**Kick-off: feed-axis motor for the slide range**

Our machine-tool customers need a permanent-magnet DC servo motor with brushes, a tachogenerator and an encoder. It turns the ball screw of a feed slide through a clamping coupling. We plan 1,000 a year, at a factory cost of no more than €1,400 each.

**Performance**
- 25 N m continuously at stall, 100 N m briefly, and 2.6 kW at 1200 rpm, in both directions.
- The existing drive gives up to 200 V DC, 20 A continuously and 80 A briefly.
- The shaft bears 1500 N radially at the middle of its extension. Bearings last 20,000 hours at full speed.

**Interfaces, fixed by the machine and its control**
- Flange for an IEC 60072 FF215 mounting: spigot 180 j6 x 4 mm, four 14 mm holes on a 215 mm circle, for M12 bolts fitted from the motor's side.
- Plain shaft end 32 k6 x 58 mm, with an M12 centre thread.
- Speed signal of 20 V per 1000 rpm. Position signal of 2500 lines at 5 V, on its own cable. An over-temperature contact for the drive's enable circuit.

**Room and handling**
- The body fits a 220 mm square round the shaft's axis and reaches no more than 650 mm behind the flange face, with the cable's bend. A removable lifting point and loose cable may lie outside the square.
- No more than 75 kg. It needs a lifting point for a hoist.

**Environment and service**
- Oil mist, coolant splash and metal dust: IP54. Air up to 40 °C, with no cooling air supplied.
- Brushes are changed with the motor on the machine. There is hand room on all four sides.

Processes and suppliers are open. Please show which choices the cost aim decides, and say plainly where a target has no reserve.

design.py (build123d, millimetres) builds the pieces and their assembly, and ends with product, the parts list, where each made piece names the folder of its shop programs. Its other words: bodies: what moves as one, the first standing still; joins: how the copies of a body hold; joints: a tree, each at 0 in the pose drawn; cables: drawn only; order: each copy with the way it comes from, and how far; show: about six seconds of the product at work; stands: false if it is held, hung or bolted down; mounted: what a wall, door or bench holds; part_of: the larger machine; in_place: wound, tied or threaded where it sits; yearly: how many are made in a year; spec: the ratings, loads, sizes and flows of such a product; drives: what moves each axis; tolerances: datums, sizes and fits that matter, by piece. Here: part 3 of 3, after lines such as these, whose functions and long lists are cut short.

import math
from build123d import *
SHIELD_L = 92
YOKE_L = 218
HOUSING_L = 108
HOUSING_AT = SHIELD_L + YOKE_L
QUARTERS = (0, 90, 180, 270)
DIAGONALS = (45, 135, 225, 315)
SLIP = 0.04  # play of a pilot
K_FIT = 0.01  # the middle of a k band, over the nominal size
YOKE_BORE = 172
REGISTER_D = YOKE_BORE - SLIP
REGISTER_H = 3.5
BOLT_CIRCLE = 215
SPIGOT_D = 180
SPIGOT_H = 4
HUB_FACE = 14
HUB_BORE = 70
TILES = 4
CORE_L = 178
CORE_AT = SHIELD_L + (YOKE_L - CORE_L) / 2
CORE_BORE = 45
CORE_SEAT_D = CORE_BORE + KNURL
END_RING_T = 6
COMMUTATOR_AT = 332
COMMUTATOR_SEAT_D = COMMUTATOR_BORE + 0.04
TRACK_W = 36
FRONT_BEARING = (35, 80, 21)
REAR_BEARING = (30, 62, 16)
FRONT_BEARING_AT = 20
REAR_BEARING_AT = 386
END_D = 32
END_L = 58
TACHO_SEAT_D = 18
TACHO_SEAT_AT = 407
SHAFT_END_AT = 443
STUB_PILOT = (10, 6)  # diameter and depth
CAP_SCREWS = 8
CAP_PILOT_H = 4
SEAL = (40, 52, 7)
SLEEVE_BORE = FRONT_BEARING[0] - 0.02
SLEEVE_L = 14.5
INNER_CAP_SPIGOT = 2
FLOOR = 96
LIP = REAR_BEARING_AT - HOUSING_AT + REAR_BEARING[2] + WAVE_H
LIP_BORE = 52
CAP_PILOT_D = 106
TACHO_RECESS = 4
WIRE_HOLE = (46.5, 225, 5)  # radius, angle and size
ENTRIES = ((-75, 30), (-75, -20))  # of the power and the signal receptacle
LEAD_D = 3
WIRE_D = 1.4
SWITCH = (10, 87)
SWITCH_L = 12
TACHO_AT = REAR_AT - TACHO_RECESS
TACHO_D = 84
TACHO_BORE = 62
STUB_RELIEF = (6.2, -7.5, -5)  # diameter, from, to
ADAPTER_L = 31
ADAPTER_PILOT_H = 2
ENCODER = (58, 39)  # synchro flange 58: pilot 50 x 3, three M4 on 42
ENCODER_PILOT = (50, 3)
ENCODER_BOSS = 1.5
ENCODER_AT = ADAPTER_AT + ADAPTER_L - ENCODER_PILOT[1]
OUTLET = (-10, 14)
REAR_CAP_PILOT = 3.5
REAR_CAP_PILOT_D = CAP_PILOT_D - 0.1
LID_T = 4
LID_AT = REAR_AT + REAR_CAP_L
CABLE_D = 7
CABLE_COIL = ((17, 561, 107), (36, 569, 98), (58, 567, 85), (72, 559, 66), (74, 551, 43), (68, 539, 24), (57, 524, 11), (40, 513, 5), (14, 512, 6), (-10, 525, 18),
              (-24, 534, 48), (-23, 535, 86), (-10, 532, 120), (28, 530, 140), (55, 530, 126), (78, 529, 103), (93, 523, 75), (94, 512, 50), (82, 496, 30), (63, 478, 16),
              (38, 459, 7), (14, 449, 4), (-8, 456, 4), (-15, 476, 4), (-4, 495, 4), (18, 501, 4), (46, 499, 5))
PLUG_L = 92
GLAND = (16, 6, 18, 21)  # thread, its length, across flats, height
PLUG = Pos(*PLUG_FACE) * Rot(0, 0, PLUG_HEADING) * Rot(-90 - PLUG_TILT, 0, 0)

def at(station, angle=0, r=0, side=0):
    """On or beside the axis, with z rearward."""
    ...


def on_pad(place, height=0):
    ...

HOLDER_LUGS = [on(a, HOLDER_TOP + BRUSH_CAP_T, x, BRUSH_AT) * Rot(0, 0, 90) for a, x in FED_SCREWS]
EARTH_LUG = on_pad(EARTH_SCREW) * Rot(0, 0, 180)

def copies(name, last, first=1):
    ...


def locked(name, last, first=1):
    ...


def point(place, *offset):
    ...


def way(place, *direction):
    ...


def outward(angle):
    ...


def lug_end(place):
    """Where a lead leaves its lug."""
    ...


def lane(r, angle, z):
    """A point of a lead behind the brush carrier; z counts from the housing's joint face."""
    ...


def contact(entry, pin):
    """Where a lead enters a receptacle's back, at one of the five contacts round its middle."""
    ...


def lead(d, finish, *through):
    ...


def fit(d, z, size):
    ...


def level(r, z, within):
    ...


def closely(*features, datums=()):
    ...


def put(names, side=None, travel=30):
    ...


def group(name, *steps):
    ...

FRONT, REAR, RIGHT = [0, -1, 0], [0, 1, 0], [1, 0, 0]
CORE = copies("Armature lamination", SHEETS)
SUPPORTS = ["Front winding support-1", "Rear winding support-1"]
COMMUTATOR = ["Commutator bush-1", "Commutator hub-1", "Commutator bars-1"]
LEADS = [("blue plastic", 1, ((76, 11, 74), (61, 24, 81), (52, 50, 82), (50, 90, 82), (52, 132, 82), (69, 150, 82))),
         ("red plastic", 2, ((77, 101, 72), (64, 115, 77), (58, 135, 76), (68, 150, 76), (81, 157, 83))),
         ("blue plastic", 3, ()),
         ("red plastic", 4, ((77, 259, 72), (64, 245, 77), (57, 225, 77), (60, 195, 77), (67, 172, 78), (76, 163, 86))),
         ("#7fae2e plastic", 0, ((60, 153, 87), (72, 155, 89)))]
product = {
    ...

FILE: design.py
    # Armature rail: up to 200 V DC, 20 A, 80 A peak, from the servo drive in the machine's cabinet, which also holds the fuses, the overload trip and the stop contactor.
    #   Its cable and plug belong to the machine, and go on the upper receptacle. Each pole has two pins, each with a lead of 2.5 mm2 (ETFE, 10 A) to one holder:
    #   A1 (red) feeds the top and the bottom one, A2 (blue) the left and the right one; the earth pin's lead ends on the housing.
    #   From each lug the current goes by cap, pigtail and brush to the commutator, and through the winding's two paths to the other pair.
    # Tachogenerator: no supply; 24 V at 1200 rpm, by two wires to the lower receptacle, and on to the drive's speed input.
    # Thermal switch: in the drive's 24 V enable circuit, by two more pins of the lower receptacle.
    # Encoder rail: 5 V, 0.12 A from the control, by the signal cable and plug, which return tracks A, B and index to its position input.
    "cables": [
        *[lead(LEAD_D, finish, lug_end(place), *(lane(*p) for p in route), contact(ENTRIES[0], pin)) for place, (finish, pin, route) in zip((*HOLDER_LUGS, EARTH_LUG), LEADS)],
        *[lead(WIRE_D, finish, ["frame", point(at(TACHO_AT + 10, WIRE_HOLE[1], TACHO_D / 2, side)), outward(WIRE_HOLE[1])],
               *(["frame", point(at(z, WIRE_HOLE[1], WIRE_HOLE[0], side)), FRONT] for z in (TACHO_AT + 5, TACHO_AT - 1, HOUSING_AT + FLOOR - 1)),
               lane(54, 216, 86 - 2 * side), lane(70, 201, 86 - 2 * side), contact(ENTRIES[1], pin))
          for finish, side, pin in (("white plastic", 0.75, 3), ("brown plastic", -0.75, 4))],
        *[lead(WIRE_D, "yellow plastic", ["frame", point(on_pad(SWITCH, SWITCH_L), side, 0, 0), RIGHT], contact(ENTRIES[1], pin)) for side, pin in ((1.5, 0), (-1.5, 1))],
        lead(CABLE_D, "black rubber", ["frame", point(at(ENCODER_AT + ENCODER[1] + ENCODER_BOSS, 0, *OUTLET)), REAR], ["frame", point(at(LID_AT + LID_T + GLAND[3], 0, *OUTLET)), REAR],
             *(["frame", list(p)] for p in CABLE_COIL), ["frame", point(PLUG, 0, 0, PLUG_L), way(PLUG, 0, 0, -1)]),
    ],
    "order": [
        group("cage",
              put("Cage ring-1"), put(copies("Cage bar", 4), REAR), put(locked("Cage screw", 4), FRONT)),
        group("stator",
              put("Stator yoke-1"), put("@cage", FRONT, 218),
              *[put(copies("Stator magnet", 4 * k + 4, 4 * k + 1), REAR, 218) for k in range(TILES)],
              put("Bore liner-1", REAR, 218), put("Cage ring-2", REAR), put(locked("Cage screw", 8, 5), REAR)),  # it is magnetised last, with poles that alternate
        group("front end",
              put("Front shield-1"), put(["Front bearing inner ring-1", "Front bearing outer ring-1"], REAR, 80), put("Inner bearing cap-1", REAR, 60),
              put(locked("Inner cap screw", 2), REAR, 70), put("Dowel pin-1", REAR)),
        group("front cap", put("Bearing cap-1"), put("Shaft seal-1", REAR)),
        group("shaft", put("Shaft-1"), put("Core end ring-1", REAR, 343)),
        group("brush gear",
              put("Brush carrier-1"), put(copies("Brush holder", 4), FRONT), put(copies("Holder washer", 8), REAR), put(copies("Holder spring washer", 8), REAR),
              put(locked("Holder screw", 8), REAR)),
        # The power receptacle comes with its five leads. They are laid round the hub while the housing is open, and four hang out of the windows until the brushes are in.
        group("rear end",
              put("Rear housing-1"), put("Wire sleeve-1", REAR), put("Dowel pin-2", FRONT), put("Thermal switch-1", RIGHT, 60),
              put("Power receptacle-1", REAR), put(locked("Receptacle screw", 4), REAR),
              *(put(f"Earth {name}-1", RIGHT, 60) for name in ("lug", "washer", "spring washer", "screw")),
              put("@brush gear", FRONT, 80), put(copies("Carrier bolt", 4), FRONT, 125),
              put(copies("Carrier washer", 4), REAR), put(copies("Carrier spring washer", 4), REAR), put(locked("Carrier nut", 4), REAR),
              put("Wave washer-1", FRONT, 105), put(copies("Tie rod", 4), FRONT)),
        *[group(f"brush {k}", put([f"Carbon brush-{k}", f"Brush pigtail-{k}"]), put(f"Brush spring-{k}", outward(a)), put(f"Brush cap-{k}", outward(a))) for k, a in enumerate(QUARTERS, 1)],
        *[group(f"cover {k}", put(f"Brush cover-{k}"), put(f"Cover gasket-{k}", outward(a + 180))) for k, a in enumerate(QUARTERS, 1)],
        group("encoder",
              put(["Encoder case-1", "Encoder shaft-1"]), put("Encoder coupling-1", FRONT), put(locked("Coupling screw", 2, 2), outward(0)),
              put("Encoder adapter-1", FRONT, 40), put(locked("Encoder screw", 3), FRONT, 40)),
        # The sheets are stacked against a skewed bar, the shaft is pressed through them, and the rest is built round the armature.
        put(CORE[0]), *[put(name, REAR, 1) for name in CORE[1:]],
        put("@shaft", FRONT, 343), put("Core end ring-2", REAR, 160), put("Core end disc-1", FRONT, 175), put("Core end disc-2", REAR, 160),
        {"put": SUPPORTS, "in_place": "wound"}, put(COMMUTATOR, REAR, 120),
        {"put": ["Slot liners-1"], "in_place": "threaded"}, {"put": ["Armature winding-1"], "in_place": "wound"},  # the paper strips twist as they are fed along the skewed slots
        {"put": ["Slot wedges-1"], "in_place": "threaded"}, {"put": copies("Winding band", 2), "in_place": "wound"},
        put(["Rear bearing inner ring-1", "Rear bearing outer ring-1"], REAR, 65), put("Rear circlip-1", REAR, 45),
        put("@front end", FRONT, 160), put("Front circlip-1", FRONT, 80), put("Seal sleeve-1", FRONT, 80),  # the press bears on the inner ring, through the hub's bore
        put("@front cap", FRONT, 80), put(locked("Bearing cap screw", CAP_SCREWS), FRONT, 60),
        put("@stator", REAR, 358), put("@rear end", REAR, 398),  # a fixture guides the stator against the magnets' pull
        *[{"put": [f"{name}-{k}"], "path": [[0, -18, 0], [40 * v for v in outward(a)]]} for k, a in enumerate(DIAGONALS, 1) for name in ("Tie rod washer", "Tie rod nut, thread lock")],
        *[step for k, a in enumerate(QUARTERS, 1) for step in (put(f"@brush {k}", outward(a), 60), put(f"Holder lug-{k}", outward(a)),
          *(put(copies(name, 2 * k, 2 * k - 1), outward(a)) for name in ("Brush cap spring washer", "Brush cap screw")))],
        # The tachogenerator's rotor goes on first, and its stator over a cone that lifts the brushes; here they are one step
        put(["Tachogenerator stator-1", "Tachogenerator rotor-1"], REAR, 45), put("Encoder stub-1", REAR),
        # Its wires are fed through the sleeve and, with the thermal switch's, out through the lower hole, where they are crimped to the receptacle's pins.
        put("Signal receptacle-1", REAR), put(locked("Receptacle screw", 8, 5), REAR), put(copies("Receptacle cap", 2), REAR),
        put("@encoder", REAR), put(locked("Adapter screw", 4), REAR, 50), put(locked("Coupling screw", 1), outward(0), 45),
        put("Cap gasket-1", REAR, 110), put("Rear cap-1", REAR, 110), put(locked("Rear cap screw", 4), REAR, 110),
        put("Lid gasket-1", REAR), put("Cap lid-1", REAR), put(locked("Lid screw", 4) + ["Encoder gland-1"], REAR),
        *[step for k, a in enumerate(QUARTERS, 1) for step in (put(f"@cover {k}", outward(a)), put(locked("Cover screw", 2 * k, 2 * k - 1), outward(a)))],
        put("Type plate-1", outward(90)), put(copies("Plate rivet", 2), outward(90)), put(["Cover plate-1", "Eye shim-1"], outward(0)), put("Lifting eye-1", outward(0)),
        put("Lifting bracket-1", outward(90)), put(locked("Bracket screw", 2), outward(90), 50), put("Lifting eye-2", outward(90)),  # they come off once the motor is on the machine
        put(["Signal plug shell-1", "Signal plug insert-1", "Signal plug boot-1"], [0, 0, 1]),  # soldered to the cable once that has passed the gland
    ],
    "show": [{"move": {"shaft": 1080}, "seconds": 2}, {"move": {"shaft": 1260}, "seconds": 2, "steady": True}, {"move": {"shaft": 0}, "seconds": 2}],

    # The levels of shield, yoke, housing and shaft keep the wave washer's room within 0.35.
    # The shaft's end is k6, its bearing seats are k5 and the spigot is j6; each is given as a js band about its middle
    "tolerances": {
        "Front shield": closely(fit(SPIGOT_D, -SPIGOT_H / 2, "js6"), fit(FRONT_BEARING[1], FRONT_BEARING_AT + FRONT_BEARING[2] / 2, "H7"), fit(REGISTER_D, SHIELD_L + REGISTER_H / 2, "js7"),
                                fit(HUB_BORE, (HUB_FACE + FRONT_BEARING_AT) / 2, "H7"), level(HUB_BORE / 2 + 2, FRONT_BEARING_AT, 0.05), level(REGISTER_D / 2 + 4, SHIELD_L, 0.05),
                                datums=([SPIGOT_D / 2 + 3, 0, 0], [SPIGOT_D / 2, 0, -SPIGOT_H / 2])),
        "Stator yoke": closely(fit(YOKE_BORE, YOKE_L / 2, "H7"), level(YOKE_BORE / 2 + 4, YOKE_L, 0.1), datums=([YOKE_BORE / 2 + 4, 0, 0], [YOKE_BORE / 2, 0, YOKE_L / 2])),
        "Rear housing": closely(fit(REGISTER_D, -REGISTER_H / 2, "js7"), fit(REAR_BEARING[1], LIP - REAR_BEARING[2] / 2, "H7"), fit(LIP_BORE, LIP + 4, "H7"),
                                fit(CAP_PILOT_D, HOUSING_L - TACHO_RECESS + 1, "H8"), level(LIP_BORE / 2 + 2, LIP, 0.05), level(TACHO_D / 2 - 2, HOUSING_L - TACHO_RECESS, 0.1),
                                datums=([REGISTER_D / 2 + 4, 0, 0], [REGISTER_D / 2, 0, -REGISTER_H / 2])),
        "Shaft": closely(fit(END_D + K_FIT, -END_L / 2, "js6"), fit(FRONT_BEARING[0] + K_FIT, FRONT_BEARING_AT + FRONT_BEARING[2] / 2, "js5"),
                         fit(REAR_BEARING[0] + K_FIT, REAR_BEARING_AT + REAR_BEARING[2] / 2, "js5"), fit(CORE_SEAT_D, CORE_AT + CORE_L / 2, "js6"),
                         fit(COMMUTATOR_SEAT_D, COMMUTATOR_AT + TRACK_W / 2, "js6"), fit(TACHO_SEAT_D - 0.02, (TACHO_SEAT_AT + SHAFT_END_AT) / 2, "js6"),
                         level(REAR_BEARING[0] / 2 + 2, REAR_BEARING_AT, 0.1), level(TACHO_SEAT_D / 2 + 2, TACHO_SEAT_AT, 0.1),
                         datums=([FRONT_BEARING[0] / 2 + 2, 0, FRONT_BEARING_AT + FRONT_BEARING[2]], [(FRONT_BEARING[0] + K_FIT) / 2, 0, FRONT_BEARING_AT + FRONT_BEARING[2] / 2])),
        "Bearing cap": closely(fit(HUB_BORE - SLIP, CAP_PILOT_H / 2, "js7"), fit(SEAL[1], 0, "H8")),
        "Inner bearing cap": closely(fit(FRONT_BEARING[1] - 0.1, INNER_CAP_SPIGOT / 2, "js8")),
        "Seal sleeve": closely(fit(SLEEVE_BORE, SLEEVE_L / 2, "H6"), fit(SEAL[0], SLEEVE_L / 2, "h8")),
        "Core end ring": closely(fit(CORE_BORE, END_RING_T / 2, "H7")),
        "Encoder stub": closely(fit(STUB_PILOT[0] - 0.02, STUB_RELIEF[2] / 2, "js7")),
        "Encoder adapter": closely(fit(TACHO_BORE - SLIP, -ADAPTER_PILOT_H / 2, "js7"), fit(ENCODER_PILOT[0] + SLIP, ADAPTER_L - ENCODER_PILOT[1] / 2, "js7")),
        "Rear cap": closely(fit(REAR_CAP_PILOT_D, -REAR_CAP_PILOT / 2, "js8")),
    },
    "spec": {
        "grams": 64000, "volts": 200, "watts": 2600, "rpm": 1200, "ip": 54,
        "mates": [["Front shield-1", f"PCD {BOLT_CIRCLE}"], ["Shaft-1", "M12"]],
        "loads": [{"joint": "shaft", "newton_metres": 100}, {"on": "Shaft-1", "newtons": 1500, "way": [0, 0, -1], "at": point(at(-END_L / 2))}],
    },
}
